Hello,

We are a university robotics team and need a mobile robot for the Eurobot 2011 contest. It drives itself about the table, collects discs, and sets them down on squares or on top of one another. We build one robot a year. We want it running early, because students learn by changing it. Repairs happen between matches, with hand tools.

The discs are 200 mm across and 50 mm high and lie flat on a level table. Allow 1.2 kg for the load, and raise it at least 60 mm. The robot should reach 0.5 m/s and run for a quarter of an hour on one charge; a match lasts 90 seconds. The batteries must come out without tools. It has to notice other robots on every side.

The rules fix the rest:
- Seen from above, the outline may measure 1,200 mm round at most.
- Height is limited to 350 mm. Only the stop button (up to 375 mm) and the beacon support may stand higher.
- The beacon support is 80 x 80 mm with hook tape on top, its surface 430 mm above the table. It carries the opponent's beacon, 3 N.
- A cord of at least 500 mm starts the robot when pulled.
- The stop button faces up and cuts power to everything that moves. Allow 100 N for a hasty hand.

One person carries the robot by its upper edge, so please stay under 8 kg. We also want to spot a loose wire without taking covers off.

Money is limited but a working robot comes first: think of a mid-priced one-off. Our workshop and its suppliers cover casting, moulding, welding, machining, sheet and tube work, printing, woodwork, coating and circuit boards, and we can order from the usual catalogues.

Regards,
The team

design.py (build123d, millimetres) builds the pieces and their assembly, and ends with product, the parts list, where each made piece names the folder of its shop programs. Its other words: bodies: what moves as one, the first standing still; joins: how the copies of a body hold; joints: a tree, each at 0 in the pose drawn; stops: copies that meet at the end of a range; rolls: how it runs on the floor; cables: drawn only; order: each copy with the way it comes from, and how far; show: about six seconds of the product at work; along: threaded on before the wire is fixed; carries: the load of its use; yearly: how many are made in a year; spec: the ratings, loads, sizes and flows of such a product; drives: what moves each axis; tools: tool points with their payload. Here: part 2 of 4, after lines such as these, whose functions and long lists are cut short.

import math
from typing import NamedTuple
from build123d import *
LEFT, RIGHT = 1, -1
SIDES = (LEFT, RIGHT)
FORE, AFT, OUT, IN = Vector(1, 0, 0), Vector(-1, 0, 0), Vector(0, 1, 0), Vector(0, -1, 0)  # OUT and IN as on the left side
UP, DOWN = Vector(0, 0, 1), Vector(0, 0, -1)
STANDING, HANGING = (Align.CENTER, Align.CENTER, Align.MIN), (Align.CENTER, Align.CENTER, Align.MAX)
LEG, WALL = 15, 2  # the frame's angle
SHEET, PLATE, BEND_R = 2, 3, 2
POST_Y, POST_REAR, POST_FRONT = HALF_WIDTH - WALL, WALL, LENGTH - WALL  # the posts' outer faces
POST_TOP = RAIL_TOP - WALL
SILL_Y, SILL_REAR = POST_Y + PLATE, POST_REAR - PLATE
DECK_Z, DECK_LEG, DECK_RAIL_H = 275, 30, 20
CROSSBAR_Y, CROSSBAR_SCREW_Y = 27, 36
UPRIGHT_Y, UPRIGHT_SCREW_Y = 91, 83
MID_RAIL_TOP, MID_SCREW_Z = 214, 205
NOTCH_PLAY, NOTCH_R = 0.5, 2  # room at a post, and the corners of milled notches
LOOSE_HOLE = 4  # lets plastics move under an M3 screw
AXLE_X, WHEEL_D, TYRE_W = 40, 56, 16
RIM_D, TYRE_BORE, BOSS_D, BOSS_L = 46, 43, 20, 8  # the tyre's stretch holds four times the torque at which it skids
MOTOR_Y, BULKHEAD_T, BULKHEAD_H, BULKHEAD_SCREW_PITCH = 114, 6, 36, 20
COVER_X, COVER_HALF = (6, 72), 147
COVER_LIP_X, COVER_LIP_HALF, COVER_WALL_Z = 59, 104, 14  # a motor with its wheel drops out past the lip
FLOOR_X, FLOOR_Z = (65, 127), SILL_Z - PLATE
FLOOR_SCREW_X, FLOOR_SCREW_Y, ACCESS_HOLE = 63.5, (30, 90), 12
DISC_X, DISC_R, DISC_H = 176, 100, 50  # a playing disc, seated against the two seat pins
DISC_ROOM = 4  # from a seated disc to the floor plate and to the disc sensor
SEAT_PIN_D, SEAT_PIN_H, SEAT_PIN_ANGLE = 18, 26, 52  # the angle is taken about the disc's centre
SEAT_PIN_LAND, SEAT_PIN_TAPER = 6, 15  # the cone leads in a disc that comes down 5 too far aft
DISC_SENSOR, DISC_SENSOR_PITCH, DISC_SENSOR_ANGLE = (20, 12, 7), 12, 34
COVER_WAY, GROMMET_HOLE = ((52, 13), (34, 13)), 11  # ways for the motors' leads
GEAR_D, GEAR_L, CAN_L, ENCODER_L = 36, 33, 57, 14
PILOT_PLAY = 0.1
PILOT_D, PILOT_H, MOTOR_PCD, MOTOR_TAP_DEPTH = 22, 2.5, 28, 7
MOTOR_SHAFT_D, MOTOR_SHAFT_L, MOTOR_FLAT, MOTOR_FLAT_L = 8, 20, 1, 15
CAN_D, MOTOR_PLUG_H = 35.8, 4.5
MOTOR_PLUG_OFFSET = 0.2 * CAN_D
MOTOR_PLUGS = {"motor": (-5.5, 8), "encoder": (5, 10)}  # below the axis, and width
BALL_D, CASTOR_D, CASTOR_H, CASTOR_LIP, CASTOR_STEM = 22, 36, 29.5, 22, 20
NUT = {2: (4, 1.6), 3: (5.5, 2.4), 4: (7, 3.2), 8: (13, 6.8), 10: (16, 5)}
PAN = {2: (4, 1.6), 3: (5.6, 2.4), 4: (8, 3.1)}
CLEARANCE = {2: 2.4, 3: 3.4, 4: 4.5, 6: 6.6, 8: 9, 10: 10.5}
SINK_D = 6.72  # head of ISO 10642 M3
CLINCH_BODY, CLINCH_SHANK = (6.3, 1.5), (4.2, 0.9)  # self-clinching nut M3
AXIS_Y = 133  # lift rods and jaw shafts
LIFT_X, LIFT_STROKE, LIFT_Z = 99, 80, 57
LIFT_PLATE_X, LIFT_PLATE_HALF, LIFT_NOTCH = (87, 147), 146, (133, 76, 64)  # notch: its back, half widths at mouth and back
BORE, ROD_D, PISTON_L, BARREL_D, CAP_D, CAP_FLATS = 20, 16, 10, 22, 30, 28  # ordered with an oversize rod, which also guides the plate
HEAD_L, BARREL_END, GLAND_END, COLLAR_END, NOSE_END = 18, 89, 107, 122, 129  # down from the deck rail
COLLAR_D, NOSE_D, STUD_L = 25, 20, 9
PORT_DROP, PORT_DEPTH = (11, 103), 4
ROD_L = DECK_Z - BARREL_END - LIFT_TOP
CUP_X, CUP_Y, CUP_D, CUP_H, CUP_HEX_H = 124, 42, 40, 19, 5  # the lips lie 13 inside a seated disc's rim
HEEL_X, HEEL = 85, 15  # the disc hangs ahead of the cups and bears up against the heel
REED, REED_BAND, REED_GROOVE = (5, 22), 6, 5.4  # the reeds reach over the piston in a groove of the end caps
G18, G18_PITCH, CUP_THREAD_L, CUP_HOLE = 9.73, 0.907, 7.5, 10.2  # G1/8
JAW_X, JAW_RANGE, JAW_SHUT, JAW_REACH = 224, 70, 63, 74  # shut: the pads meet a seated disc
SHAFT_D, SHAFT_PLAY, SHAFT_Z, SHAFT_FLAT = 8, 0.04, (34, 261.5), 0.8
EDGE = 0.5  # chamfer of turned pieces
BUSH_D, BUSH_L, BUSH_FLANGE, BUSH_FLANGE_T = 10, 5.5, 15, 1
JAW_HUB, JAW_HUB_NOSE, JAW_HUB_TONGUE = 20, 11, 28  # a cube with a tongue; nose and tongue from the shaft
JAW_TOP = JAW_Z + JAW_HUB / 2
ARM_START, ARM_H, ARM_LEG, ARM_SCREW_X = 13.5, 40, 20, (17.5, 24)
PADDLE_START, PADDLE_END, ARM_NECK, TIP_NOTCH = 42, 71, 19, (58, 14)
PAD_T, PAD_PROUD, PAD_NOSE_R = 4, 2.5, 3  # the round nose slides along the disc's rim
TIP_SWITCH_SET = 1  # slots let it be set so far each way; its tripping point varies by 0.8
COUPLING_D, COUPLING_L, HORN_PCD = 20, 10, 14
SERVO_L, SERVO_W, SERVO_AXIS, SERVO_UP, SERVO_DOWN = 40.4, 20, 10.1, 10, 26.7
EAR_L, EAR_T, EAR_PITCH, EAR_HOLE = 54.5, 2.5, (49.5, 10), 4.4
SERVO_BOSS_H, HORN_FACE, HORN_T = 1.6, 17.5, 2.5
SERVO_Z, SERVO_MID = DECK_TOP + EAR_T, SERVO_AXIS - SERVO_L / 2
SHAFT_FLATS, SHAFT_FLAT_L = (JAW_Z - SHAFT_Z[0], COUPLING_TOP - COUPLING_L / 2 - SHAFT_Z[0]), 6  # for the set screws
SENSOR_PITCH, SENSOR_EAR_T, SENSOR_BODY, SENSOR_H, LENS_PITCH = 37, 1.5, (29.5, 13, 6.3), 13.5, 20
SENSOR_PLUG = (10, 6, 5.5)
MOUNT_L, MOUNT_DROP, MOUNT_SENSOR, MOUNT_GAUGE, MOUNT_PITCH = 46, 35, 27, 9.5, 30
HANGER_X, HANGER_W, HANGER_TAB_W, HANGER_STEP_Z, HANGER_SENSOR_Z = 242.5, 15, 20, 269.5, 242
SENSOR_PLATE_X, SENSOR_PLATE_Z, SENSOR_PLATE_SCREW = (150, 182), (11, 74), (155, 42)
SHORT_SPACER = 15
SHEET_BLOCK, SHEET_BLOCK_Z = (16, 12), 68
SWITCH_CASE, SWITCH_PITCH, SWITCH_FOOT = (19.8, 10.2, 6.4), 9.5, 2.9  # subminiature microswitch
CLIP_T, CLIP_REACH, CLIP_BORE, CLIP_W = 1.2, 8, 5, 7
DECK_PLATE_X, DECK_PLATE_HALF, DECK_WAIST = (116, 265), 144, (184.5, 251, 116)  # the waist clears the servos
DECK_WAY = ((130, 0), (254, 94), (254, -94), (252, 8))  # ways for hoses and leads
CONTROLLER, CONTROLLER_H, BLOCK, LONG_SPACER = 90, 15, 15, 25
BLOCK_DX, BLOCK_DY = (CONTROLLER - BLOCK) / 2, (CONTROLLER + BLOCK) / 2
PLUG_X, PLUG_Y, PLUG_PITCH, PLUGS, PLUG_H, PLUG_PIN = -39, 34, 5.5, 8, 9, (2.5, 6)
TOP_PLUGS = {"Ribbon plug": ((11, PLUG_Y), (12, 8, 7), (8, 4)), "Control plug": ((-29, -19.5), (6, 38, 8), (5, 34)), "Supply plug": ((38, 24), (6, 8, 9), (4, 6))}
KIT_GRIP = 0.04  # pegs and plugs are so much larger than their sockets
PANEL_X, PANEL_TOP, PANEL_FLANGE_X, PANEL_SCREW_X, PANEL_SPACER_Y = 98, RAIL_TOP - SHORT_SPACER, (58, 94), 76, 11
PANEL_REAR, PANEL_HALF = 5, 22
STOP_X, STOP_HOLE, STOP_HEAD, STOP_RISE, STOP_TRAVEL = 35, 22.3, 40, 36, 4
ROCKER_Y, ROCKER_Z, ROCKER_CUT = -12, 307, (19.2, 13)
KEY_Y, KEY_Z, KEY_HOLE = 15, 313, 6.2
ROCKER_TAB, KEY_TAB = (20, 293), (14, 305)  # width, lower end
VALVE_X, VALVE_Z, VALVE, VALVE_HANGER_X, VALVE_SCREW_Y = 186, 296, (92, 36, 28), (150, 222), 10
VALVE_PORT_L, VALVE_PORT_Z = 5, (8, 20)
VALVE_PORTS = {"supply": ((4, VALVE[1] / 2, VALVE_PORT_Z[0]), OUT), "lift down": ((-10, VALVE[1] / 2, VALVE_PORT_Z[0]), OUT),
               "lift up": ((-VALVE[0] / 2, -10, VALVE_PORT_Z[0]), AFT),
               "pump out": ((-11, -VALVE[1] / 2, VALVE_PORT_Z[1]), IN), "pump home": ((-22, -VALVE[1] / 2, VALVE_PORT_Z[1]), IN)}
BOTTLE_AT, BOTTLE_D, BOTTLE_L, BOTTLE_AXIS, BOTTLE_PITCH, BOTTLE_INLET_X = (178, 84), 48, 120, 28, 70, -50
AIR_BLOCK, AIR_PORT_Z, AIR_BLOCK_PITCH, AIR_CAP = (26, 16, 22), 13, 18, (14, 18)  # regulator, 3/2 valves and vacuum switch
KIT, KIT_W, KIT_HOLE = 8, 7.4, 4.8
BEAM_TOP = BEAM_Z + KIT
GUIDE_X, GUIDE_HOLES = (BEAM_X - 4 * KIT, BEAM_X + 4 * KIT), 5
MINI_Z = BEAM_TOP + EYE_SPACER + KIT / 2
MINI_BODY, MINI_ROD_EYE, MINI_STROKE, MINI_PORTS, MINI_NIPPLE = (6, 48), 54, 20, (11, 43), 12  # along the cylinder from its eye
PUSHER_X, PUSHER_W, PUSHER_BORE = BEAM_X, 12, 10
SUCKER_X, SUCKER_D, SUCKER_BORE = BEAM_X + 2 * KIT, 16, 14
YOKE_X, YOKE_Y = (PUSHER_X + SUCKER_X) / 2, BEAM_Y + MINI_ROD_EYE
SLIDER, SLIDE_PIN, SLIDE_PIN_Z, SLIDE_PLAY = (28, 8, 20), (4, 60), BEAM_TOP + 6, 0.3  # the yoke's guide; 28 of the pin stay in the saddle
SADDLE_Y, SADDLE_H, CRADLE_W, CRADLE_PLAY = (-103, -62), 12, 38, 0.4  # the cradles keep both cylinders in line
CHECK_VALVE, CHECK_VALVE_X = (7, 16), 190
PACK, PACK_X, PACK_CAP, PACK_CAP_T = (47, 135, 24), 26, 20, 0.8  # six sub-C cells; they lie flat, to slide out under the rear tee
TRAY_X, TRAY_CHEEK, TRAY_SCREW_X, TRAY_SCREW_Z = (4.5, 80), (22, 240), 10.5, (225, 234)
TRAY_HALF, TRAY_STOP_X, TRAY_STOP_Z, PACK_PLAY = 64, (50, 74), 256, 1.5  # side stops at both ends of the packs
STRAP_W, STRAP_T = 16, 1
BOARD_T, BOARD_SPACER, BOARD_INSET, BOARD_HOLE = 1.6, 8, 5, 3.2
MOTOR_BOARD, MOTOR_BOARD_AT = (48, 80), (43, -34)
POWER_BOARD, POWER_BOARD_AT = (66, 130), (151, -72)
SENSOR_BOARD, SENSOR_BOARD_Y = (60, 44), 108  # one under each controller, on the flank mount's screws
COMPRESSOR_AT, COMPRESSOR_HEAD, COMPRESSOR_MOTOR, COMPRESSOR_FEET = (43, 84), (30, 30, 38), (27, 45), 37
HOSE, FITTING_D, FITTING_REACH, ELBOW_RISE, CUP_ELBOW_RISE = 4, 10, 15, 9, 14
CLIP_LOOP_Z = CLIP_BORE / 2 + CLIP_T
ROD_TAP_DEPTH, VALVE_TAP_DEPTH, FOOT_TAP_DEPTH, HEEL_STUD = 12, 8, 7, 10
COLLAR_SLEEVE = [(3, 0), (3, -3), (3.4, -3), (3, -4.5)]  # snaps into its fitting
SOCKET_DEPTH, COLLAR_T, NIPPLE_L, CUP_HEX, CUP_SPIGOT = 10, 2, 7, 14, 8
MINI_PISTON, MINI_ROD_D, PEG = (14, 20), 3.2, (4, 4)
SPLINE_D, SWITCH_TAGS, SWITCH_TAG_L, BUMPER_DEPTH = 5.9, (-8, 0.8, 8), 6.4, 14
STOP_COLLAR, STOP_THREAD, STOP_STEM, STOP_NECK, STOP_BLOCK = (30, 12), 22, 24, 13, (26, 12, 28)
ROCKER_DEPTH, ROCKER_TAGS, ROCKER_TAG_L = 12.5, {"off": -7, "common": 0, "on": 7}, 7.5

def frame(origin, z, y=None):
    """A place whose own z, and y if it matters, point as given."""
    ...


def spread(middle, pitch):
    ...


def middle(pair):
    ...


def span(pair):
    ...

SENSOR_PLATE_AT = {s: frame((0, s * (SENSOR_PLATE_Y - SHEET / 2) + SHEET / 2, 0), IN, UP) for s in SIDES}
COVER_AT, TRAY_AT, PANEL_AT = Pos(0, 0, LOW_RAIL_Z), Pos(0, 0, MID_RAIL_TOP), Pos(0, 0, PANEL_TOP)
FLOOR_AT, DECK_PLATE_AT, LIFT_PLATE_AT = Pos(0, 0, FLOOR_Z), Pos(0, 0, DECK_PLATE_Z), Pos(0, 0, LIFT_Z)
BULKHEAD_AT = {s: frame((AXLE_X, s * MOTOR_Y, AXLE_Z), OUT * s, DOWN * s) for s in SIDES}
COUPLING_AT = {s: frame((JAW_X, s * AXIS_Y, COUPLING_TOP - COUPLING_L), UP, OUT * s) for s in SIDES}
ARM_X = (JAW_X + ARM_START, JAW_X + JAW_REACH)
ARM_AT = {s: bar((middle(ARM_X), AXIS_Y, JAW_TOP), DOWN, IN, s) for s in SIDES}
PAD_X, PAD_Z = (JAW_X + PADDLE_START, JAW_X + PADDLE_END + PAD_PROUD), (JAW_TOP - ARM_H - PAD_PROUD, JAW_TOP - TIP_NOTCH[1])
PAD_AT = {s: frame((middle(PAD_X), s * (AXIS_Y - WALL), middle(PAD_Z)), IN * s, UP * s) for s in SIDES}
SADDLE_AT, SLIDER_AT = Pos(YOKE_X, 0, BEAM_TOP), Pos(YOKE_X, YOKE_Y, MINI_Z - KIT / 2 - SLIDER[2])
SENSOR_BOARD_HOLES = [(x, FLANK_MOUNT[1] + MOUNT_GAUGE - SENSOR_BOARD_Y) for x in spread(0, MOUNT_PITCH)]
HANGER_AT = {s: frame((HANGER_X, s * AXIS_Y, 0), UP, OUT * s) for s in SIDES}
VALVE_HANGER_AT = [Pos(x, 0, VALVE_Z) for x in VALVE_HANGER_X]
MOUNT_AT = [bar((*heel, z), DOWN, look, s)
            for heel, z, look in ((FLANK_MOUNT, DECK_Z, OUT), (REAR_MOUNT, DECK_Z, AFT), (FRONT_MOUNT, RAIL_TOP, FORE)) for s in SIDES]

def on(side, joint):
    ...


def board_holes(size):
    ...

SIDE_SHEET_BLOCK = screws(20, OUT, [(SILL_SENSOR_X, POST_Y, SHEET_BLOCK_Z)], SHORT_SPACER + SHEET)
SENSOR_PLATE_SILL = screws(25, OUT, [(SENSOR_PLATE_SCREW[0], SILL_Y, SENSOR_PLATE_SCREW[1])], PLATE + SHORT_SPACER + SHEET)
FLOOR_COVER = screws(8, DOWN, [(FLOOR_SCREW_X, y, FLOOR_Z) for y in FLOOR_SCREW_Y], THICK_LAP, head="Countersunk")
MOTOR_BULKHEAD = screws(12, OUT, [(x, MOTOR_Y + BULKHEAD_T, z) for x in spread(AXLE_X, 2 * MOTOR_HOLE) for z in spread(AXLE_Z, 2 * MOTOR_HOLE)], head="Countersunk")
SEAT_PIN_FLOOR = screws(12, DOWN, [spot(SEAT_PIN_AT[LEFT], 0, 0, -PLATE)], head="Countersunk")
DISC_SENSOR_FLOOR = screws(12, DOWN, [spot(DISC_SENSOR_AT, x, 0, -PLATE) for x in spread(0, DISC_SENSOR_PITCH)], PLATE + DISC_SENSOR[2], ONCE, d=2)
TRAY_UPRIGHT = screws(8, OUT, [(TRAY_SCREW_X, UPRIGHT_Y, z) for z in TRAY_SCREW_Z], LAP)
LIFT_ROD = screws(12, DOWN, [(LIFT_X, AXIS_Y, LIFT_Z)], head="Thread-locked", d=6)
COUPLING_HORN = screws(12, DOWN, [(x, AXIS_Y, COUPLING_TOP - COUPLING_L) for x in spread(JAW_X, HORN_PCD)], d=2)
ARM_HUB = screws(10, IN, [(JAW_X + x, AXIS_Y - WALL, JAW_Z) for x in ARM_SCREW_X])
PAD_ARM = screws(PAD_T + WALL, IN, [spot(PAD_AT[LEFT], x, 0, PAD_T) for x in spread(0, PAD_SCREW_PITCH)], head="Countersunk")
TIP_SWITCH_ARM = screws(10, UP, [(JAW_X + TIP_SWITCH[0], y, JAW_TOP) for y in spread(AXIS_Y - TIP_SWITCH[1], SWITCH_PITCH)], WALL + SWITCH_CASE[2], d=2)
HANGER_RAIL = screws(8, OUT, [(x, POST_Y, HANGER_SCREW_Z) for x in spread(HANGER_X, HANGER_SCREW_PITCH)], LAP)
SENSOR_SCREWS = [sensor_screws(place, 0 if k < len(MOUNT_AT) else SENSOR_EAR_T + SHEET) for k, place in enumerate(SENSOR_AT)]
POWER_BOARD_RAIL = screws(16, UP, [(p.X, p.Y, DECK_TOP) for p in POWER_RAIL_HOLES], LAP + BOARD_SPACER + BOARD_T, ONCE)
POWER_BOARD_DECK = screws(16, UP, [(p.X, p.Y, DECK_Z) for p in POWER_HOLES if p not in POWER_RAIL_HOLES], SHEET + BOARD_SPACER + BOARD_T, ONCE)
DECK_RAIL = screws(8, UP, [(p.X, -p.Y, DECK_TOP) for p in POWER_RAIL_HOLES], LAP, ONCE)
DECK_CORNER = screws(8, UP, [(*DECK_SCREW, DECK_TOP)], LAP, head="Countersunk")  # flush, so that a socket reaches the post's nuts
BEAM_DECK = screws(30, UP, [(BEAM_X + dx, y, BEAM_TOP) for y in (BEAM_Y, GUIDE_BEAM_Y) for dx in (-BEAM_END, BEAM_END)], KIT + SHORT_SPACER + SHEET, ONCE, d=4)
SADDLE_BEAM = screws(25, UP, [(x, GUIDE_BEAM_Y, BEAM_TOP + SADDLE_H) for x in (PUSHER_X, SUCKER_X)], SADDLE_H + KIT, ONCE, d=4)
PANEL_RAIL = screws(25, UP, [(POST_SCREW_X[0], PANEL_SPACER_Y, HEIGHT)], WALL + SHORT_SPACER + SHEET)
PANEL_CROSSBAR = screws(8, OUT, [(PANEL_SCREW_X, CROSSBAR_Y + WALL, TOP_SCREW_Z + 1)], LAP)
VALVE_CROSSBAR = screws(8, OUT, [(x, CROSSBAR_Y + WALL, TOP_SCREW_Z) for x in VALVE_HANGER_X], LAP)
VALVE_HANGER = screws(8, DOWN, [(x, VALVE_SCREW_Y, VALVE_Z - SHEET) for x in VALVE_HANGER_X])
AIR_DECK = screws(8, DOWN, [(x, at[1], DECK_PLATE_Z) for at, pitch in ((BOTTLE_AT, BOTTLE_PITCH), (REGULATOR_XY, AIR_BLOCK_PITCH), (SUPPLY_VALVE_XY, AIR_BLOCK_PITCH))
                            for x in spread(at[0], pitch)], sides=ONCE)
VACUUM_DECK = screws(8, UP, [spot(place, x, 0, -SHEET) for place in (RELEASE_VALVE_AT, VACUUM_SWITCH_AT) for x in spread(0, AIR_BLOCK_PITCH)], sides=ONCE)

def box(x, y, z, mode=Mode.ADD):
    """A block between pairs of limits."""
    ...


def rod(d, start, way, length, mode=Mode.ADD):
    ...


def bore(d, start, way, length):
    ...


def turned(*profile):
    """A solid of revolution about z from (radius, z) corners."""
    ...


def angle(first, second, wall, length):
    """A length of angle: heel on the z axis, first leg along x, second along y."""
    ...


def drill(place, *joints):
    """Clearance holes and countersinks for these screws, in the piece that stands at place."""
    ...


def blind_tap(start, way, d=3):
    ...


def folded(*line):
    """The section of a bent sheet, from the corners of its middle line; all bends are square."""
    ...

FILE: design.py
def make_floor_plate():
    with BuildPart() as plate:
        with BuildSketch() as outline:
            with Locations((middle(FLOOR_X), 0)):
                Rectangle(span(FLOOR_X), 2 * SILL_Y)
            with Locations((COVER_X[1], 0)):  # the bulkheads and wheels drop out here
                Rectangle(span(COVER_X), 2 * COVER_HALF, align=(Align.MAX, Align.CENTER), mode=Mode.SUBTRACT)
            with Locations((COVER_LIP_X, 0)):
                Rectangle(span(FLOOR_X), 2 * COVER_LIP_HALF, align=(Align.MIN, Align.CENTER))
            with Locations((DISC_X, 0)):  # clear of the disc
                Circle(DISC_R + DISC_ROOM, mode=Mode.SUBTRACT)
            fillet(outline.vertices(), 2)
            with Locations((LIFT_X, AXIS_Y), (LIFT_X, -AXIS_Y)):  # the way to the lift rods' screws
                Circle(ACCESS_HOLE / 2, mode=Mode.SUBTRACT)
        extrude(amount=PLATE)
        drill(FLOOR_AT, FLOOR_COVER, SEAT_PIN_FLOOR, DISC_SENSOR_FLOOR)
    return plate.part


def make_seat_pin():
    foot = SEAT_PIN_D / 2
    tip = foot - (SEAT_PIN_H - SEAT_PIN_LAND) * math.tan(math.radians(SEAT_PIN_TAPER))
    with BuildPart() as pin:
        turned((0, 0), (foot, 0), (foot, SEAT_PIN_LAND), (tip, SEAT_PIN_H), (0, SEAT_PIN_H))
        blind_tap((0, 0, 0), UP)
    return pin.part


def make_motor_bulkhead():
    ends = (POST_REAR - AXLE_X, COVER_X[1] - SHEET - AXLE_X)
    with BuildPart() as bulkhead:
        box(ends, spread(0, BULKHEAD_H), (0, BULKHEAD_T))
        Hole((PILOT_D + PILOT_PLAY) / 2)
        chamfer(bulkhead.edges().filter_by(GeomType.CIRCLE).sort_by(Axis.Z)[0], EDGE)
        drill(BULKHEAD_AT[LEFT], on(LEFT, MOTOR_BULKHEAD))
        for x, way in zip(ends, (FORE, AFT)):
            for y in spread(0, BULKHEAD_SCREW_PITCH):
                blind_tap((x, y, BULKHEAD_T / 2), way)
    return bulkhead.part


def make_wheel_hub():
    with BuildPart() as hub:
        Cylinder(BOSS_D / 2, BOSS_L, align=STANDING)
        rod(RIM_D, (0, 0, BOSS_L), UP, TYRE_W)
        Hole(MOTOR_SHAFT_D / 2)
        rounds = hub.edges().filter_by(GeomType.CIRCLE)
        chamfer(rounds.group_by(SortBy.RADIUS)[-1] + rounds.group_by(Axis.Z)[0], EDGE)
        bore(4, (0, 0, BOSS_L / 2), OUT, BOSS_D / 2)  # M4 set screw
    return hub.part


# ---------------------------------------------------------------- lift and jaws

def make_lift_plate():
    (rear, front), (back, mouth, throat) = LIFT_PLATE_X, LIFT_NOTCH
    left = [(rear, LIFT_PLATE_HALF), (front, LIFT_PLATE_HALF), (front, mouth), (back, throat)]
    with BuildPart() as plate:
        with BuildSketch() as outline:
            Polygon(*[(x, -y) for x, y in left], *left[::-1], align=None)
            with Locations((rear, 0)):  # the heel's lug
                Rectangle(2 * (rear - HEEL_X) + HEEL, 2 * HEEL)
            fillet(outline.vertices(), 2)
            with Locations((CUP_X, CUP_Y), (CUP_X, -CUP_Y)):
                Circle(CUP_HOLE / 2, mode=Mode.SUBTRACT)
            with Locations((HEEL_X, 0)):
                Circle(CLEARANCE[4] / 2, mode=Mode.SUBTRACT)
        extrude(amount=PLATE)
        drill(LIFT_PLATE_AT, LIFT_ROD)
    return plate.part


def make_jaw_shaft():
    with BuildPart() as shaft:
        Cylinder((SHAFT_D - SHAFT_PLAY) / 2, span(SHAFT_Z), align=STANDING)
        chamfer(shaft.edges().filter_by(GeomType.CIRCLE), EDGE)
        for z in SHAFT_FLATS:
            box(spread(0, SHAFT_D), (SHAFT_D / 2 - SHAFT_FLAT, SHAFT_D), spread(z, SHAFT_FLAT_L), Mode.SUBTRACT)
    return shaft.part


def make_shaft_coupling():
    with BuildPart() as coupling:
        Cylinder(COUPLING_D / 2, COUPLING_L, align=STANDING)
        Hole(SHAFT_D / 2)
        rounds = coupling.edges().filter_by(GeomType.CIRCLE)
        chamfer(rounds.group_by(SortBy.RADIUS)[-1] + rounds.group_by(SortBy.RADIUS)[0].sort_by(Axis.Z)[:1], EDGE)
        drill(COUPLING_AT[LEFT], COUPLING_HORN)
        bore(4, (0, 0, COUPLING_L / 2), OUT, COUPLING_D / 2)  # M4 set screw
    return coupling.part


def make_jaw_hub():
    half = JAW_HUB / 2
    with BuildPart() as hub:
        box((-half, JAW_HUB_TONGUE), (-half, half), (-half, half))
        box((JAW_HUB_NOSE, JAW_HUB_TONGUE), (-half, 0), (-half, half), Mode.SUBTRACT)  # the arm's seat
        Hole(SHAFT_D / 2)
        bore(4, (0, -half, 0), OUT, JAW_HUB)  # M4 set screw, tapped right through
        for x in ARM_SCREW_X:
            bore(3, (x, 0, 0), OUT, half)
    return hub.part


def jaw_arm(side):
    local = ARM_AT[side].inverse()
    face = Plane(local * frame((JAW_X, side * (AXIS_Y - WALL / 2), JAW_TOP), IN, UP))
    with BuildPart() as arm:
        angle(ARM_H, ARM_LEG, WALL, span(ARM_X))
        with BuildSketch(face):
            with Locations((PADDLE_START, -ARM_NECK)):  # swings over the castor bracket
                RectangleRounded(PADDLE_START, ARM_H, NOTCH_R, align=(Align.MAX, Align.MAX))
            with Locations((TIP_NOTCH[0], -WALL)):  # room for the tip switch
                RectangleRounded(ARM_LEG, TIP_NOTCH[1] - WALL, NOTCH_R, align=(Align.MIN, Align.MAX))
            with Locations((PADDLE_END, -WALL)):  # paddle and pad end behind the top leg
                Rectangle(ARM_LEG, ARM_H, align=(Align.MIN, Align.MAX))
        extrude(amount=WALL / 2, both=True, mode=Mode.SUBTRACT)
        drill(ARM_AT[side], ARM_HUB)
        with BuildSketch(*[Plane(local * frame(s.seat, UP, OUT)) for s in on(side, TIP_SWITCH_ARM)]):
            SlotCenterToCenter(2 * TIP_SWITCH_SET, CLEARANCE[2])
        extrude(amount=-WALL, mode=Mode.SUBTRACT)
        with Locations(*[local * s.place for s in on(side, PAD_ARM)]):  # tapped M3
            Cylinder(1.5, PAD_T + WALL, align=HANGING, mode=Mode.SUBTRACT)
    return arm.part


def make_left_jaw_arm(): return jaw_arm(LEFT)
def make_right_jaw_arm(): return jaw_arm(RIGHT)


def make_jaw_pad():
    with BuildPart() as pad:
        Box(span(PAD_X), span(PAD_Z), PAD_T, align=STANDING)
        fillet(pad.edges().filter_by(Axis.Y).group_by(Axis.Z)[-1].sort_by(Axis.X)[-1], PAD_NOSE_R)
        drill(PAD_AT[LEFT], on(LEFT, PAD_ARM))
    return pad.part


# ---------------------------------------------------------------- sensor mounts

def make_sensor_mount():
    with BuildPart() as mount:
        angle(MOUNT_DROP, LEG, PLATE, MOUNT_L)
        for z in spread(0, SENSOR_PITCH):
            bore(3, (MOUNT_SENSOR, 0, z), OUT, PLATE)
        for z in spread(0, MOUNT_PITCH):
            bore(3, (0, MOUNT_GAUGE, z), FORE, PLATE)
    return mount.part


def make_sensor_hanger():
    tab_y, top, low = POST_Y - AXIS_Y - SHEET / 2, DECK_Z + DECK_RAIL_H, HANGER_SENSOR_Z - MOUNT_L / 2 - 1
    with BuildPart() as hanger:
        extrude(Plane.YZ * folded((tab_y, top), (tab_y, HANGER_STEP_Z), (-SHEET / 2, HANGER_STEP_Z), (-SHEET / 2, low)), HANGER_W / 2, both=True)
        box(spread(0, HANGER_TAB_W), spread(tab_y, SHEET), (DECK_Z, top))
        drill(HANGER_AT[LEFT], HANGER_RAIL, SENSOR_SCREWS[len(MOUNT_AT)])
    return hanger.part


def make_sensor_plate():
    with BuildPart() as plate:
        with BuildSketch():
            with Locations((middle(SENSOR_PLATE_X), middle(SENSOR_PLATE_Z))):
                RectangleRounded(span(SENSOR_PLATE_X), span(SENSOR_PLATE_Z), 1)
        extrude(amount=SHEET)
        drill(SENSOR_PLATE_AT[LEFT], SENSOR_PLATE_SILL, SIDE_SHEET_BLOCK, SENSOR_SCREWS[-2])
    return plate.part


def make_sheet_block():
    with BuildPart() as block:
        with BuildSketch():
            RectangleRounded(*SHEET_BLOCK, 1.5)
            Circle(LOOSE_HOLE / 2, mode=Mode.SUBTRACT)
        extrude(amount=SHORT_SPACER - SHEET)
    return block.part


# ---------------------------------------------------------------- deck

def make_deck_plate():
    with BuildPart() as plate:
        with BuildSketch() as outline:
            with Locations((middle(DECK_PLATE_X), 0)):
                Rectangle(span(DECK_PLATE_X), 2 * DECK_PLATE_HALF)
            with Locations(*[(middle(DECK_WAIST), s * DECK_PLATE_HALF) for s in SIDES]):
                Rectangle(span(DECK_WAIST), 2 * (DECK_PLATE_HALF - DECK_WAIST[2]), mode=Mode.SUBTRACT)
            fillet(outline.vertices(), 2)
            with Locations(*DECK_WAY):
                Circle(GROMMET_HOLE / 2, mode=Mode.SUBTRACT)
        extrude(amount=SHEET)
        drill(DECK_PLATE_AT, DECK_RAIL, DECK_CORNER, POWER_BOARD_RAIL, POWER_BOARD_DECK, BEAM_DECK, AIR_DECK, VACUUM_DECK)
    return plate.part


def make_cylinder_saddle():
    axis_z, front = MINI_Z - BEAM_TOP, (SADDLE_Y[1] - KIT, SADDLE_Y[1])
    with BuildPart() as saddle:
        box(spread(0, SLIDER[0]), SADDLE_Y, (0, SADDLE_H))
        box(spread(0, CRADLE_W), front, (0, axis_z - 1))
        box(spread(PUSHER_X - YOKE_X, PUSHER_W + CRADLE_PLAY), front, spread(axis_z, PUSHER_W + CRADLE_PLAY), Mode.SUBTRACT)
        bore(SUCKER_D + CRADLE_PLAY, (SUCKER_X - YOKE_X, front[0], axis_z), OUT, KIT)
        bore(SLIDE_PIN[0] + SLIDE_PLAY, (0, SADDLE_Y[0], SLIDE_PIN_Z - BEAM_TOP), OUT, span(SADDLE_Y))
        chamfer(saddle.edges().filter_by(GeomType.CIRCLE).group_by(SortBy.RADIUS)[0], EDGE)
        drill(SADDLE_AT, SADDLE_BEAM)
    return saddle.part


def make_yoke_slider():
    with BuildPart() as slider:
        Box(*SLIDER, align=STANDING)
        bore(SLIDE_PIN[0], (0, -SLIDER[1] / 2, SLIDE_PIN_Z - SLIDER_AT.position.Z), OUT, SLIDER[1])
        with GridLocations(SUCKER_X - PUSHER_X, 0, 2, 1):  # tapped M4
            Hole(2)
    return slider.part


def make_switch_panel():
    flange_y, skin = CROSSBAR_Y - SHEET / 2, -SHEET / 2
    with BuildPart() as panel:
        box((PANEL_REAR, PANEL_X), spread(0, 2 * PANEL_HALF), (-SHEET, 0))
        channel = folded((-flange_y, LEG - 1), (-flange_y, skin), (flange_y, skin), (flange_y, LEG - 1))
        extrude(Plane.YZ.offset(middle(PANEL_FLANGE_X)) * channel, span(PANEL_FLANGE_X) / 2, both=True)
        for y, (width, low) in ((ROCKER_Y, ROCKER_TAB), (KEY_Y, KEY_TAB)):
            tab = folded((PANEL_REAR + SHEET, skin), (SHEET / 2, skin), (SHEET / 2, low - PANEL_TOP))
            extrude(Plane.XZ.offset(-y) * tab, width / 2, both=True)
        box((0, SHEET), spread(ROCKER_Y, ROCKER_CUT[1]), spread(ROCKER_Z - PANEL_TOP, ROCKER_CUT[0]), Mode.SUBTRACT)
        bore(KEY_HOLE, (0, KEY_Y, KEY_Z - PANEL_TOP), FORE, SHEET)
        bore(STOP_HOLE, (STOP_X, 0, 0), DOWN, SHEET)  # 22 mm push button standard
        drill(PANEL_AT, PANEL_RAIL, PANEL_CROSSBAR)
    return panel.part


def make_valve_hanger():
    leg_y, top = CROSSBAR_Y - SHEET / 2, POST_TOP - VALVE_Z
    with BuildPart() as hanger:
        extrude(Plane.YZ * folded((-leg_y, top), (-leg_y, -SHEET / 2), (leg_y, -SHEET / 2), (leg_y, top)), LEG / 2, both=True)
        drill(VALVE_HANGER_AT[0], VALVE_CROSSBAR, VALVE_HANGER)
    return hanger.part


def make_battery_tray():
    skin = SHEET / 2
    with BuildPart() as tray:
        box(TRAY_X, spread(0, 2 * TRAY_HALF), (0, SHEET))
        for x, y, top in (((TRAY_X[0], TRAY_CHEEK[0]), UPRIGHT_Y - WALL - skin, TRAY_CHEEK[1]), (TRAY_STOP_X, PACK[1] / 2 + PACK_PLAY + skin, TRAY_STOP_Z)):
            channel = folded((-y, top - MID_RAIL_TOP), (-y, skin), (y, skin), (y, top - MID_RAIL_TOP))  # the cheeks, then the packs' side stops
            extrude(Plane.YZ.offset(middle(x)) * channel, span(x) / 2, both=True)
        with BuildSketch():
            with Locations(*[(x, 0) for x in spread(PACK_X + PACK[0] / 2, PACK[0] + STRAP_T)]):
                SlotOverall(STRAP_W + 2 * PLATE, PLATE, rotation=90)
        extrude(amount=SHEET, mode=Mode.SUBTRACT)
        drill(TRAY_AT, TRAY_UPRIGHT)
    return tray.part


def bare_board(size, holes):
    with BuildPart() as board:
        with BuildSketch():
            Rectangle(*size)
            with Locations(*holes):
                Circle(BOARD_HOLE / 2, mode=Mode.SUBTRACT)
        extrude(amount=BOARD_T)
    return board.part


def make_motor_board(): return bare_board(MOTOR_BOARD, board_holes(MOTOR_BOARD))
def make_power_board(): return bare_board(POWER_BOARD, board_holes(POWER_BOARD))
def make_sensor_board(): return bare_board(SENSOR_BOARD, SENSOR_BOARD_HOLES)


# ---------------------------------------------------------------- bought: fasteners

def make_screw(head, d, length):
    tip = 0.12 * d
    shank = [(0, -length), (d / 2 - tip, -length), (d / 2, tip - length)]
    with BuildPart() as screw:
        if head == "Pan":
            across, high = PAN[d]
            turned(*shank, (d / 2, 0), (across / 2, 0), (across / 2, 0.45 * high), (0.43 * across, 0.78 * high), (0.29 * across, high), (0, high))
            for x, y in ((d, 0.2 * d), (0.2 * d, d)):  # cross recess
                box(spread(0, x), spread(0, y), (0.4 * high, high), Mode.SUBTRACT)
        else:
            crown, top, key = {"Countersunk": ([(d / 2, (d - SINK_D) / 2), (SINK_D / 2, 0)], 0, 2),
                               "Thread-locked": ([(d / 2, 0), (5.25, 0), (5.25, 0.5), (4.7, 1.4), (3.6, 2.5), (2.4, 3.3)], 3.3, 4),
                               "Set": ([(d / 2, 0)], 0, 2)}[head]
            turned(*shank, *crown, (0, top))
            with BuildSketch(Plane.XY.offset(top)):
                RegularPolygon(key / 2, 6, major_radius=False)
            extrude(amount=-0.65 * key, mode=Mode.SUBTRACT)
    return screw.part


def make_nut(d):
    flats, high = NUT[d]
    with BuildPart() as nut:
        turned((d / 2, 0), (flats / 2, 0), (0.58 * flats, 0.06 * flats), (0.58 * flats, high - 0.06 * flats), (flats / 2, high), (d / 2, high))
        with BuildSketch():
            RegularPolygon(flats / 2, 6, major_radius=False)
        extrude(amount=high, mode=Mode.INTERSECT)
    return nut.part


def make_clinch_nut():
    with BuildPart() as nut:
        Cylinder(CLINCH_BODY[0] / 2, CLINCH_BODY[1], align=STANDING)
        Cylinder(CLINCH_SHANK[0] / 2, CLINCH_SHANK[1], align=HANGING)
        Hole(1.5)
    return nut.part


def make_slide_pin():
    with BuildPart() as pin:
        Cylinder(SLIDE_PIN[0] / 2, SLIDE_PIN[1], align=STANDING)
        chamfer(pin.edges().filter_by(GeomType.CIRCLE), 0.4)
    return pin.part


def make_spacer(d, length, tapped=False):
    bore_d, lead_in = (d, 0.3) if tapped else ({3: 3.2, 4: 4.3}[d], 0.15)
    with BuildPart() as spacer:
        Cylinder(d, length, align=STANDING)
        chamfer(spacer.edges().filter_by(GeomType.CIRCLE), 0.2)
        Hole(bore_d / 2)
        chamfer(spacer.edges().filter_by(GeomType.CIRCLE).sort_by(SortBy.RADIUS)[:2], lead_in)
    return spacer.part

def make_washer(inner, outer, thick):
    with BuildPart() as washer:
        Cylinder(outer / 2, thick, align=STANDING)
        Hole(inner / 2)
    return washer.part


def make_cable_clip():
    with BuildPart() as clip:
        box((-CLIP_W / 2, CLIP_REACH), spread(0, CLIP_W), (0, CLIP_T))
        rod(CLIP_BORE + 2 * CLIP_T, (CLIP_REACH, -CLIP_W / 2, CLIP_LOOP_Z), OUT, CLIP_W)
        bore(CLIP_BORE, (CLIP_REACH, -CLIP_W / 2, CLIP_LOOP_Z), OUT, CLIP_W)
        bore(CLEARANCE[3], (0, 0, 0), UP, CLIP_T)
    return clip.part


def make_grommet():
    groove, way = GROMMET_HOLE / 2, GROMMET_HOLE / 2 - 1.5
    with BuildPart() as grommet:
        turned((way, 1.5), (groove + 1.5, 1.5), (groove + 1.5, 0), (groove, 0), (groove, -SHEET), (groove + 1.5, -SHEET), (groove + 1.5, -SHEET - 1.5), (way, -SHEET - 1.5))
    return grommet.part


def make_film(width, height, thickness):
    with BuildPart() as film:
        Box(width, height, thickness, align=STANDING)
    return film.part


# ---------------------------------------------------------------- bought: drive

def make_gearbox():
    with BuildPart() as gearbox:
        Cylinder(GEAR_D / 2, GEAR_L, align=HANGING)
        chamfer(gearbox.edges(), 0.4)
        with BuildSketch(Plane.XY.offset(-MOTOR_TAP_DEPTH - 1), Plane.XY.offset(2 - GEAR_L)):
            Circle(GEAR_D / 2)
            Circle(GEAR_D / 2 - 0.4, mode=Mode.SUBTRACT)
        extrude(amount=0.5, mode=Mode.SUBTRACT)  # joints of front cover, ring gear and motor flange
        Cylinder(PILOT_D / 2, PILOT_H, align=STANDING)
        with PolarLocations(MOTOR_PCD / 2, 4, 45):
            Cylinder(1.5, 2 * MOTOR_TAP_DEPTH, mode=Mode.SUBTRACT)
        Cylinder(MOTOR_SHAFT_D / 2 + 0.1, 2 * MOTOR_TAP_DEPTH, mode=Mode.SUBTRACT)
    return gearbox.part


def make_wheel_motor():
    end = -GEAR_L - CAN_L
    with BuildPart() as motor:
        rod(CAN_D, (0, 0, end), UP, CAN_L)
        fillet(motor.edges().group_by(Axis.Z)[0], 0.03 * CAN_D)
        rod(CAN_D + 0.16, (0, 0, end + 0.15 * CAN_L), UP, 0.6 * CAN_L)  # flux ring
        rod(0.9 * CAN_D, (0, 0, end), DOWN, ENCODER_L)  # encoder under its cap
        for x, wide in MOTOR_PLUGS.values():  # keyed sockets
            with Locations((x, -MOTOR_PLUG_OFFSET, end - ENCODER_L - 2)):
                Box(wide, 5, 5)
                with Locations((0, 0, -1)):
                    Box(wide - 2, 3.6, 4, mode=Mode.SUBTRACT)
    return motor.part


def make_gearbox_shaft():
    with BuildPart() as shaft:
        rod(MOTOR_SHAFT_D, (0, 0, -MOTOR_TAP_DEPTH), UP, MOTOR_TAP_DEPTH + MOTOR_SHAFT_L)
        chamfer(shaft.edges().group_by(Axis.Z)[-1], 0.4)
        box((MOTOR_SHAFT_D / 2 - MOTOR_FLAT, MOTOR_SHAFT_D), spread(0, MOTOR_SHAFT_D), (MOTOR_SHAFT_L - MOTOR_FLAT_L, MOTOR_SHAFT_L), Mode.SUBTRACT)
    return shaft.part


def make_tyre():
    with BuildPart() as tyre:
        Cylinder(WHEEL_D / 2, TYRE_W, align=STANDING)
        fillet(tyre.edges().filter_by(GeomType.CIRCLE), 2)
        Hole(RIM_D / 2 - 0.25)  # drawn as it sits, stretched onto the rim
    return tyre.part


def make_castor_housing():
    centre = BALL_D / 2 - CASTOR_H
    with BuildPart() as housing:
        turned((0, 0), (CASTOR_D / 2, 0), (CASTOR_D / 2, centre), (BALL_D / 2 + 0.5, -CASTOR_LIP), (0, -CASTOR_LIP))
        fillet(housing.edges().filter_by(GeomType.CIRCLE).group_by(Axis.Z)[-1], 8)
        rod(8, (0, 0, 0), UP, CASTOR_STEM)
        with Locations((0, 0, centre)):
            Sphere(BALL_D / 2 + 0.1, mode=Mode.SUBTRACT)
    return housing.part


def make_castor_ball():
    with BuildPart() as ball:
        with Locations((0, 0, BALL_D / 2 - CASTOR_H)):
            Sphere(BALL_D / 2)
    return ball.part


# ---------------------------------------------------------------- bought: lift and air

def make_lift_cylinder():
    with BuildPart() as body:
        for top, bottom in ((0, HEAD_L), (BARREL_END, GLAND_END)):
            rod(CAP_D, (0, 0, -top), DOWN, bottom - top)
        chamfer(body.edges().filter_by(GeomType.CIRCLE), 0.5)
        box(spread(0, CAP_FLATS), spread(0, CAP_FLATS), (-NOSE_END, 0), Mode.INTERSECT)
        box((BARREL_D / 2, CAP_D), spread(0, REED_GROOVE), (-GLAND_END, 0), Mode.SUBTRACT)
        rod(BARREL_D, (0, 0, 0), DOWN, BARREL_END + 1)
        rod(COLLAR_D, (0, 0, -GLAND_END), DOWN, COLLAR_END - GLAND_END)
        rod(NOSE_D, (0, 0, -COLLAR_END), DOWN, NOSE_END - COLLAR_END)
        chamfer(body.edges().group_by(Axis.Z)[0], 0.8)
        rod(10, (0, 0, 0), UP, STUD_L)
        bore(BORE, (0, 0, -BARREL_END - PISTON_L), UP, PISTON_L + LIFT_STROKE)
        bore(ROD_D + 0.1, (0, 0, -NOSE_END), UP, NOSE_END - BARREL_END)
        for drop in PORT_DROP:
            bore(5, (-CAP_FLATS / 2, 0, -drop), FORE, PORT_DEPTH + 0.5)
            bore(2.5, (-CAP_FLATS / 2, 0, -drop), FORE, CAP_FLATS / 2)
    return body.part


def make_lift_cylinder_rod():
    with BuildPart() as ram:
        Cylinder(ROD_D / 2, ROD_L, align=STANDING)
        chamfer(ram.edges().group_by(Axis.Z)[0], 0.5)
        rod(BORE - 0.1, (0, 0, ROD_L), DOWN, PISTON_L)
        bore(6, (0, 0, 0), UP, ROD_TAP_DEPTH)
    return ram.part


def make_reed_switch():
    with BuildPart() as reed:
        box((BARREL_D / 2, BARREL_D / 2 + REED[0]), spread(0, REED[0]), spread(0, REED[1]))  # it senses at z = 0
        rod(BARREL_D + 1.6, (0, 0, REED[1] / 2), DOWN, REED_BAND)
        Hole(BARREL_D / 2)
    return reed.part


def hose_seat(mouth, way):
    """The room in a push-in fitting for the hose and for the collar's sleeve."""
    bore(HOSE + 0.2, mouth, -way, SOCKET_DEPTH)
    section = Face(Wire.make_polygon([(r, 0, z) for r, z in ((0, 0), *COLLAR_SLEEVE, (0, COLLAR_SLEEVE[-1][1]))]))
    revolve(frame(mouth, way) * section, Axis(mouth, way), mode=Mode.SUBTRACT)


def push_in_socket(start, way, length):
    rod(FITTING_D, start, way, length)
    hose_seat(Vector(start) + way * length, way)


def make_collar():
    rim, way = FITTING_D / 2, HOSE / 2 + 0.1
    with BuildPart() as collar:
        turned((way, COLLAR_T), (rim - 0.5, COLLAR_T), (rim, COLLAR_T - 0.5), (rim, 0), *COLLAR_SLEEVE, (way, COLLAR_SLEEVE[-1][1]))
    return collar.part


def make_port_elbow():
    with BuildPart() as elbow:
        rod(5, (0, 0, 0), DOWN, PORT_DEPTH)
        rod(FITTING_D - 2, (0, 0, 0), UP, ELBOW_RISE)
        with Locations((0, 0, ELBOW_RISE)):
            Sphere(FITTING_D / 2 - 0.2)
        push_in_socket((0, 0, ELBOW_RISE), OUT, FITTING_REACH)
        bore(2.5, (0, 0, -PORT_DEPTH), UP, PORT_DEPTH + ELBOW_RISE + 1.5)
        bore(2, (0, 0, ELBOW_RISE), OUT, FITTING_REACH)
    return elbow.part


def make_port_fitting():
    with BuildPart() as fitting:
        rod(5, (0, 0, 0), DOWN, PORT_DEPTH)
        push_in_socket((0, 0, 0), UP, FITTING_REACH)
        Hole(1.25)
    return fitting.part


def make_cup_elbow():
    with BuildPart() as elbow:
        with BuildSketch():
            RegularPolygon(CUP_HEX / 2, 6, major_radius=False)
        extrude(amount=CUP_THREAD_L)
        rod(FITTING_D - 1, (0, 0, 0), UP, CUP_ELBOW_RISE)
        with Locations((0, 0, CUP_ELBOW_RISE)):
            Sphere(FITTING_D / 2 - 0.2)
        push_in_socket((0, 0, CUP_ELBOW_RISE), OUT, FITTING_REACH)
        bore(G18, (0, 0, 0), UP, CUP_THREAD_L - 1.5)
        bore(2.5, (0, 0, 0), UP, CUP_ELBOW_RISE + 1.5)
        bore(2, (0, 0, CUP_ELBOW_RISE), OUT, FITTING_REACH)
    return elbow.part


def make_hose_tee():
    with BuildPart() as tee:
        rod(FITTING_D, (0, -FITTING_REACH, 0), OUT, 2 * FITTING_REACH)
        rod(FITTING_D - 1, (0, 0, 0), UP, FITTING_REACH)
        for way in (OUT, IN, UP):
            hose_seat(way * FITTING_REACH, way)
        bore(2.5, (0, -FITTING_REACH, 0), OUT, 2 * FITTING_REACH)
        bore(2, (0, 0, 0), UP, FITTING_REACH)
    return tee.part


def make_cup_fitting():
    with BuildPart() as fitting:
        with BuildSketch():
            RegularPolygon(CUP_HEX / 2, 6, major_radius=False)
        extrude(amount=-CUP_HEX_H)
        rod(G18, (0, 0, 0), UP, CUP_THREAD_L)
        rod(CUP_SPIGOT, (0, 0, 0), DOWN, CUP_HEX_H + 6)
        Hole(2)
    return fitting.part


def make_suction_cup():
    neck, lip, roof = CUP_SPIGOT / 2, CUP_D / 2, 3.7 - CUP_H
    with BuildPart() as cup:
        turned((neck, -CUP_HEX_H), (neck + 2.8, -CUP_HEX_H), (neck + 2.8, -10), (15, roof + 2), (lip, 0.7 - CUP_H), (lip, -CUP_H), (13, roof), (neck, roof))
    return cup.part


def make_lift_heel():
    with BuildPart() as heel:
        Cylinder(HEEL / 2, HEEL, align=HANGING)
        fillet(heel.edges().group_by(Axis.Z)[0], 1.5)
        rod(4, (0, 0, 0), UP, HEEL_STUD)
    return heel.part


def make_air_bottle():
    with BuildPart() as bottle:
        rod(BOTTLE_D, (-BOTTLE_L / 2, 0, BOTTLE_AXIS), FORE, BOTTLE_L)
        fillet(bottle.edges().filter_by(GeomType.CIRCLE), 8)
        rod(3, (BOTTLE_L / 2, 0, BOTTLE_AXIS), FORE, NIPPLE_L)
        rod(3, (BOTTLE_INLET_X, 0, BOTTLE_AXIS), IN, BOTTLE_D / 2 + NIPPLE_L)
        rod(8, (-BOTTLE_INLET_X, 0, BOTTLE_AXIS), UP, BOTTLE_D / 2 + 6)  # bleed screw: empties it for service
        for x in spread(0, BOTTLE_PITCH):
            box(spread(x, 10), spread(0, 24), (0, 10))
            bore(3, (x, 0, 0), UP, FOOT_TAP_DEPTH)
    return bottle.part


def air_block(cap_h, *ways):
    """A small air unit on two screws, with a push-in port each of these ways and its knob, coil or capsule on top."""
    long, wide, high = AIR_BLOCK
    with BuildPart() as unit:
        Box(long, wide, high, align=STANDING)
        fillet(unit.edges().filter_by(Axis.Z), 2)
        rod(AIR_CAP[0], (0, 0, high), UP, cap_h)
        fillet(unit.edges().group_by(Axis.Z)[-1], 1.5)
        for way in ways:
            push_in_socket((way.X * long / 2, way.Y * wide / 2, AIR_PORT_Z), way, VALVE_PORT_L)
        for x in spread(0, AIR_BLOCK_PITCH):
            bore(3, (x, 0, 0), UP, FOOT_TAP_DEPTH)
    return unit.part


def make_regulator(): return air_block(AIR_CAP[1], FORE, AFT)
def make_three_way_valve(): return air_block(AIR_CAP[1], FORE, AFT, IN)  # common; shut at rest; open at rest
def make_vacuum_switch(): return air_block(AIR_CAP[1] / 2, FORE, AFT)


def make_check_valve():
    d, long = CHECK_VALVE
    with BuildPart() as valve:
        rod(d, (-long / 2, 0, 0), FORE, long)
        chamfer(valve.edges(), 1)
        rod(3, (-long / 2 - NIPPLE_L, 0, 0), FORE, long + 2 * NIPPLE_L)
        rod(3, (0, 0, 0), OUT, d)  # the pump's exhaust
        bore(1.5, (0, d, 0), IN, d / 2)
    return valve.part


def make_compressor():
    (long, wide, high), (can_d, can_l) = COMPRESSOR_HEAD, COMPRESSOR_MOTOR
    with BuildPart() as pump:
        Box(long, wide, high, align=STANDING)
        fillet(pump.edges().filter_by(Axis.Z), 3)
        box(spread(0, COMPRESSOR_FEET + 7), spread(0, 12), (0, PLATE))
        rod(can_d, (0, wide / 2, can_d / 2 + 1), OUT, can_l)
        box(spread(0, 10), spread(can_l, 8), (can_d - 1, can_d + 5))  # plug
        rod(3, (0, 0, high), UP, NIPPLE_L)
        for x in spread(0, COMPRESSOR_FEET):
            bore(CLEARANCE[3], (x, 0, 0), UP, PLATE)
    return pump.part


def make_valve_bank():
    long, wide, high = VALVE
    with BuildPart() as bank:
        Box(long, wide, high, align=STANDING)
        fillet(bank.edges().filter_by(Axis.X), 1.5)
        box(spread(0, long), spread(0, 1), (high - 6, high), Mode.SUBTRACT)  # between the two valves
        box(spread(long / 4, 1), spread(0, wide), (high - 2, high), Mode.SUBTRACT)  # between spools and coils
        for start, way in VALVE_PORTS.values():
            push_in_socket(start, way, VALVE_PORT_L)
        for x in VALVE_HANGER_X:
            for y in (-VALVE_SCREW_Y, VALVE_SCREW_Y):
                bore(3, (x - VALVE_X, y, 0), UP, VALVE_TAP_DEPTH)
    return bank.part


# ---------------------------------------------------------------- bought: construction kit

def make_kit_beam(holes):
    with BuildPart() as beam:
        with BuildSketch():
            SlotCenterToCenter(KIT * (holes - 1), KIT_W)
            with GridLocations(KIT, 0, holes, 1):
                Circle(KIT_HOLE / 2, mode=Mode.SUBTRACT)
        extrude(amount=KIT)
    return beam.part


def make_hose_guide():
    with BuildPart() as guide:
        with BuildSketch(Plane.YZ):
            with Locations((0, KIT * (GUIDE_HOLES + 1) / 2)):
                RectangleRounded(KIT_W, KIT * (GUIDE_HOLES + 1), 2)
            with Locations((0, KIT * (GUIDE_HOLES + 2) / 2)), GridLocations(0, KIT, 1, GUIDE_HOLES):
                Circle(KIT_HOLE / 2, mode=Mode.SUBTRACT)
        extrude(amount=KIT / 2, both=True)
        rod(KIT_HOLE + KIT_GRIP, (0, 0, 0), DOWN, KIT)  # friction pin
    return guide.part


def mini_cylinder(width, bore_d, ports, square):
    """Along y from its eye; the ports point up."""
    start, end = MINI_BODY
    with BuildPart() as body:
        if square:
            box(spread(0, width), MINI_BODY, spread(0, width))
        else:
            rod(width, (0, start, 0), OUT, end - start)
            box(spread(0, width + 0.4), (start, start + KIT), spread(0, width + 0.4))
        box(spread(0, KIT_W), (0, start), spread(0, KIT))
        Cylinder(KIT_W / 2, KIT)
        bore(KIT_HOLE, (0, 0, -KIT / 2), UP, KIT)
        for y in ports:
            rod(3, (0, y, 0), UP, MINI_NIPPLE)
        bore(bore_d, (0, MINI_PISTON[0], 0), OUT, span(MINI_PISTON) + MINI_STROKE)
        bore(MINI_ROD_D + 0.1, (0, end, 0), IN, end - MINI_PISTON[1])
    return body.part


def mini_rod(bore_d):
    with BuildPart() as ram:
        rod(bore_d - 0.1, (0, MINI_PISTON[0], 0), OUT, span(MINI_PISTON))
        rod(MINI_ROD_D, (0, MINI_PISTON[0], 0), OUT, MINI_ROD_EYE - MINI_PISTON[0])
        rod(KIT_W, (0, MINI_ROD_EYE, -KIT / 2), UP, KIT)
        bore(KIT_HOLE, (0, MINI_ROD_EYE, -KIT / 2), UP, KIT)
    return ram.part


def make_push_cylinder(): return mini_cylinder(PUSHER_W, PUSHER_BORE, MINI_PORTS, square=True)
def make_push_cylinder_rod(): return mini_rod(PUSHER_BORE)
def make_suction_cylinder(): return mini_cylinder(SUCKER_D, SUCKER_BORE, MINI_PORTS[:1], square=False)
def make_suction_cylinder_rod(): return mini_rod(SUCKER_BORE)


def make_controller():
    edge = CONTROLLER / 2
    with BuildPart() as case:
        Box(CONTROLLER, CONTROLLER, CONTROLLER_H, align=HANGING)
        chamfer(case.edges().filter_by(Axis.Z), 1)
        box(spread(0, 44), spread(-4, 26), (-0.6, 0), Mode.SUBTRACT)  # display
        with GridLocations(BLOCK, CONTROLLER, 4, 2):  # the kit's grooves
            Box(3, 5, 2 * CONTROLLER_H, mode=Mode.SUBTRACT)
        for k in range(PLUGS):
            bore(PLUG_PIN[0], (PLUG_X + k * PLUG_PITCH, PLUG_Y, 0), DOWN, PLUG_PIN[1])
        for (x, y), _, socket in TOP_PLUGS.values():
            box(spread(x, socket[0]), spread(y, socket[1]), (-PLUG_PIN[1], 0), Mode.SUBTRACT)
        for x in (-BLOCK_DX, BLOCK_DX):
            for way in (OUT, IN):
                bore(PEG[0], Vector(x, 0, -BLOCK / 2) + way * edge, -way, PEG[1])
    return case.part


def make_building_block():
    with BuildPart() as block:
        Box(BLOCK, BLOCK, BLOCK, align=HANGING)
        chamfer(block.edges(), 0.4)
        rod(PEG[0] + KIT_GRIP, (0, BLOCK / 2, -BLOCK / 2), OUT, PEG[1])
        for x in (-BLOCK / 2, BLOCK / 2):  # the kit's grooves
            box(spread(x, 7), spread(0, BLOCK), spread(-BLOCK / 2, 3), Mode.SUBTRACT)
        box(spread(0, BLOCK), spread(-BLOCK / 2, 4), spread(-BLOCK / 2, 3), Mode.SUBTRACT)
        with GridLocations(9, 9, 2, 2):  # pockets between the ribs of its top
            Box(3.5, 3.5, 3, align=HANGING, mode=Mode.SUBTRACT)
        Hole(CLEARANCE[3] / 2)
    return block.part


def make_signal_plug():
    with BuildPart() as plug:
        Box(PLUG_PITCH - 1, 7, PLUG_H, align=STANDING)
        fillet(plug.edges().filter_by(Axis.Z), 1.5)
        rod(PLUG_PIN[0], (0, 0, 0), DOWN, PLUG_PIN[1])
    return plug.part


def make_top_plug(name):
    _, body, socket = TOP_PLUGS[name]
    with BuildPart() as plug:
        Box(*body, align=STANDING)
        Box(socket[0] + KIT_GRIP, socket[1] + KIT_GRIP, PLUG_PIN[1], align=HANGING)
    return plug.part


# ---------------------------------------------------------------- bought: servos, sensors, switches, supply

def make_servo():
    with BuildPart() as case:
        box(spread(SERVO_MID, SERVO_L), spread(0, SERVO_W), (-SERVO_DOWN, SERVO_UP))
        fillet(case.edges().filter_by(Axis.Z), 1)
        with BuildSketch():
            with Locations((SERVO_MID, 0)):
                RectangleRounded(EAR_L, SERVO_W, 1.6)
                with GridLocations(*EAR_PITCH, 2, 2):
                    Circle(EAR_HOLE / 2, mode=Mode.SUBTRACT)
        extrude(amount=EAR_T)
        rod(13, (0, 0, SERVO_UP), UP, SERVO_BOSS_H)
        bore(SPLINE_D + 0.2, (0, 0, SERVO_UP + SERVO_BOSS_H), DOWN, 2)
        with Locations((SERVO_MID, 0, -SERVO_DOWN)), GridLocations(SERVO_L - 7, SERVO_W - 7, 2, 2):  # the case's own screws
            Cylinder(1.8, 1, align=STANDING, mode=Mode.SUBTRACT)
    return case.part


def make_servo_horn():
    with BuildPart() as horn:
        rod(SPLINE_D, (0, 0, SERVO_UP + SERVO_BOSS_H - 2), UP, 3)
        rod(9, (0, 0, SERVO_UP + SERVO_BOSS_H + 0.5), UP, 3)
        rod(COUPLING_D, (0, 0, HORN_FACE), DOWN, HORN_T)
        for x in spread(0, HORN_PCD):
            bore(2, (x, 0, HORN_FACE), DOWN, HORN_T)
    return horn.part


def make_shaft_bush():
    with BuildPart() as bush:
        Cylinder(BUSH_FLANGE / 2, BUSH_FLANGE_T, align=STANDING)
        Cylinder(BUSH_D / 2, BUSH_L - BUSH_FLANGE_T, align=HANGING)
        chamfer(bush.edges().group_by(Axis.Z)[0], 0.4)
        Hole(SHAFT_D / 2 + 0.02)
    return bush.part


def make_range_sensor():
    with BuildPart() as sensor:
        with BuildSketch():
            SlotCenterToCenter(SENSOR_PITCH, 7.5)
            with GridLocations(SENSOR_PITCH, 0, 2, 1):
                Circle(1.6, mode=Mode.SUBTRACT)
        extrude(amount=SENSOR_EAR_T)
        Box(*SENSOR_BODY, align=STANDING)
        Box(SENSOR_BODY[0], 8.4, SENSOR_H, align=STANDING)
        with Locations((0, 0, SENSOR_H)), GridLocations(LENS_PITCH, 0, 2, 1):
            Cylinder(3, 1.5, align=HANGING, mode=Mode.SUBTRACT)
    return sensor.part


def make_range_sensor_plug():
    with BuildPart() as plug:
        box(spread(0, SENSOR_PLUG[0]), (-SENSOR_BODY[1] / 2 - SENSOR_PLUG[1], -SENSOR_BODY[1] / 2), (0.5, SENSOR_PLUG[2]))
    return plug.part


def make_microswitch():
    long, high, thick = SWITCH_CASE
    with BuildPart() as switch:
        box(spread(0, long), (-SWITCH_FOOT, high - SWITCH_FOOT), (0, thick))
        chamfer(switch.edges().filter_by(Axis.Z), 0.4)
        with GridLocations(SWITCH_PITCH, 0, 2, 1):
            Hole(1.175)
        for x in SWITCH_TAGS:
            box(spread(x, 0.5), (-SWITCH_FOOT - SWITCH_TAG_L, -SWITCH_FOOT), spread(thick / 2, 3.2))
        with Locations(Location((-8.6, 7.5, thick / 2), (0, 0, 12.5))):  # the lever and its hinge
            Cylinder(0.6, 3.6)
            Box(16, 0.3, 3.6, align=(Align.MIN, Align.CENTER, Align.CENTER))
    return switch.part


def make_disc_sensor():
    with BuildPart() as sensor:
        Box(*DISC_SENSOR, align=STANDING)
        chamfer(sensor.edges().filter_by(Axis.Z), 0.5)
        with GridLocations(DISC_SENSOR_PITCH, 0, 2, 1):
            Hole(CLEARANCE[2] / 2)
        for x in spread(0, 6):  # lamp and eye
            bore(4, (x, DISC_SENSOR[1] / 2, DISC_SENSOR[2] / 2), IN, 0.5)
    return sensor.part


def make_bumper_button():
    with BuildPart() as button:
        Cylinder(7, 3, align=STANDING)
        chamfer(button.edges().group_by(Axis.Z)[-1], 1)
        rod(7, (0, 0, 3), UP, 9)
        fillet(button.edges().group_by(Axis.Z)[-1], 2)
        rod(10, (0, 0, 0), DOWN, BUMPER_DEPTH)
    return button.part


def make_stop_button():
    with BuildPart() as body:
        Cylinder(STOP_COLLAR[0] / 2, STOP_COLLAR[1], align=STANDING)
        fillet(body.edges().group_by(Axis.Z)[-1], 1)
        Cylinder(STOP_THREAD / 2, STOP_NECK, align=HANGING)
        bore(STOP_STEM + 0.3, (0, 0, STOP_COLLAR[1]), DOWN, STOP_TRAVEL + 2)
    return body.part


def make_stop_button_head():
    stem, skirt, rim, top = STOP_STEM / 2, STOP_COLLAR[0] / 2, STOP_HEAD / 2, STOP_RISE
    foot, hem = STOP_COLLAR[1] - 2, STOP_COLLAR[1] + STOP_TRAVEL
    with BuildPart() as head:
        with BuildSketch(Plane.XZ):
            with BuildLine():
                Polyline((0, top), (0, foot), (stem, foot), (stem, hem), (skirt, hem), (skirt, top - 9), (rim - 1, top - 7), (rim, top - 6), (rim, top - 3.5))
                TangentArc((0, top), (rim, top - 3.5), tangent=(1, 0))
            make_face()
        revolve(axis=Axis.Z)
        for radius, drop in ((12.5, 1.3), (8, 0.5)):  # rings round the crown
            with Locations((0, 0, top - drop)):
                Torus(radius, 0.5, mode=Mode.SUBTRACT)
        with Locations((0, 0, top - 5)), PolarLocations(rim + 0.3, 24):  # flutes to pull it by
            Cylinder(0.8, 5, mode=Mode.SUBTRACT)
    return head.part


def make_stop_button_contacts():
    with BuildPart() as contacts:  # clips onto the body's end
        with Locations((0, 0, -STOP_NECK)):
            Box(*STOP_BLOCK, align=HANGING)
            Cylinder(STOP_BLOCK[0] / 2, 6, align=HANGING)
        for x in spread(0, STOP_BLOCK[0] - 10):  # screw terminals
            bore(4, (x, 0, -STOP_NECK - STOP_BLOCK[2]), UP, 3)
    return contacts.part


def make_stop_button_nut():
    with BuildPart() as nut:
        Cylinder(14.5, 6, align=HANGING)
        with PolarLocations(14.5, 12):
            Cylinder(1.4, 6, align=HANGING, mode=Mode.SUBTRACT)
        Hole(STOP_THREAD / 2)
    return nut.part


def make_main_switch():
    long, wide = ROCKER_CUT[0] - 0.3, ROCKER_CUT[1] - 0.3
    with BuildPart() as switch:
        Box(21, 15, 2, align=STANDING)
        Box(long, wide, ROCKER_DEPTH, align=HANGING)
        with BuildSketch(Plane.XZ):
            Polygon((long / 2 - 0.1, -SHEET), (long / 2 - 0.1, -8), (long / 2 + 0.6, -SHEET), align=None)  # snap wedges
            mirror(about=Plane.YZ)
        extrude(amount=3, both=True)
        with BuildSketch(Plane.XZ):
            Polygon((-8, 2), (8, 2), (8, 5), (0, 2.6), align=None)  # rocker
        extrude(amount=5, both=True)
        for x in ROCKER_TAGS.values():
            box(spread(x, 0.8), spread(0, 4.8), (-ROCKER_DEPTH - ROCKER_TAG_L, -ROCKER_DEPTH))
    return switch.part
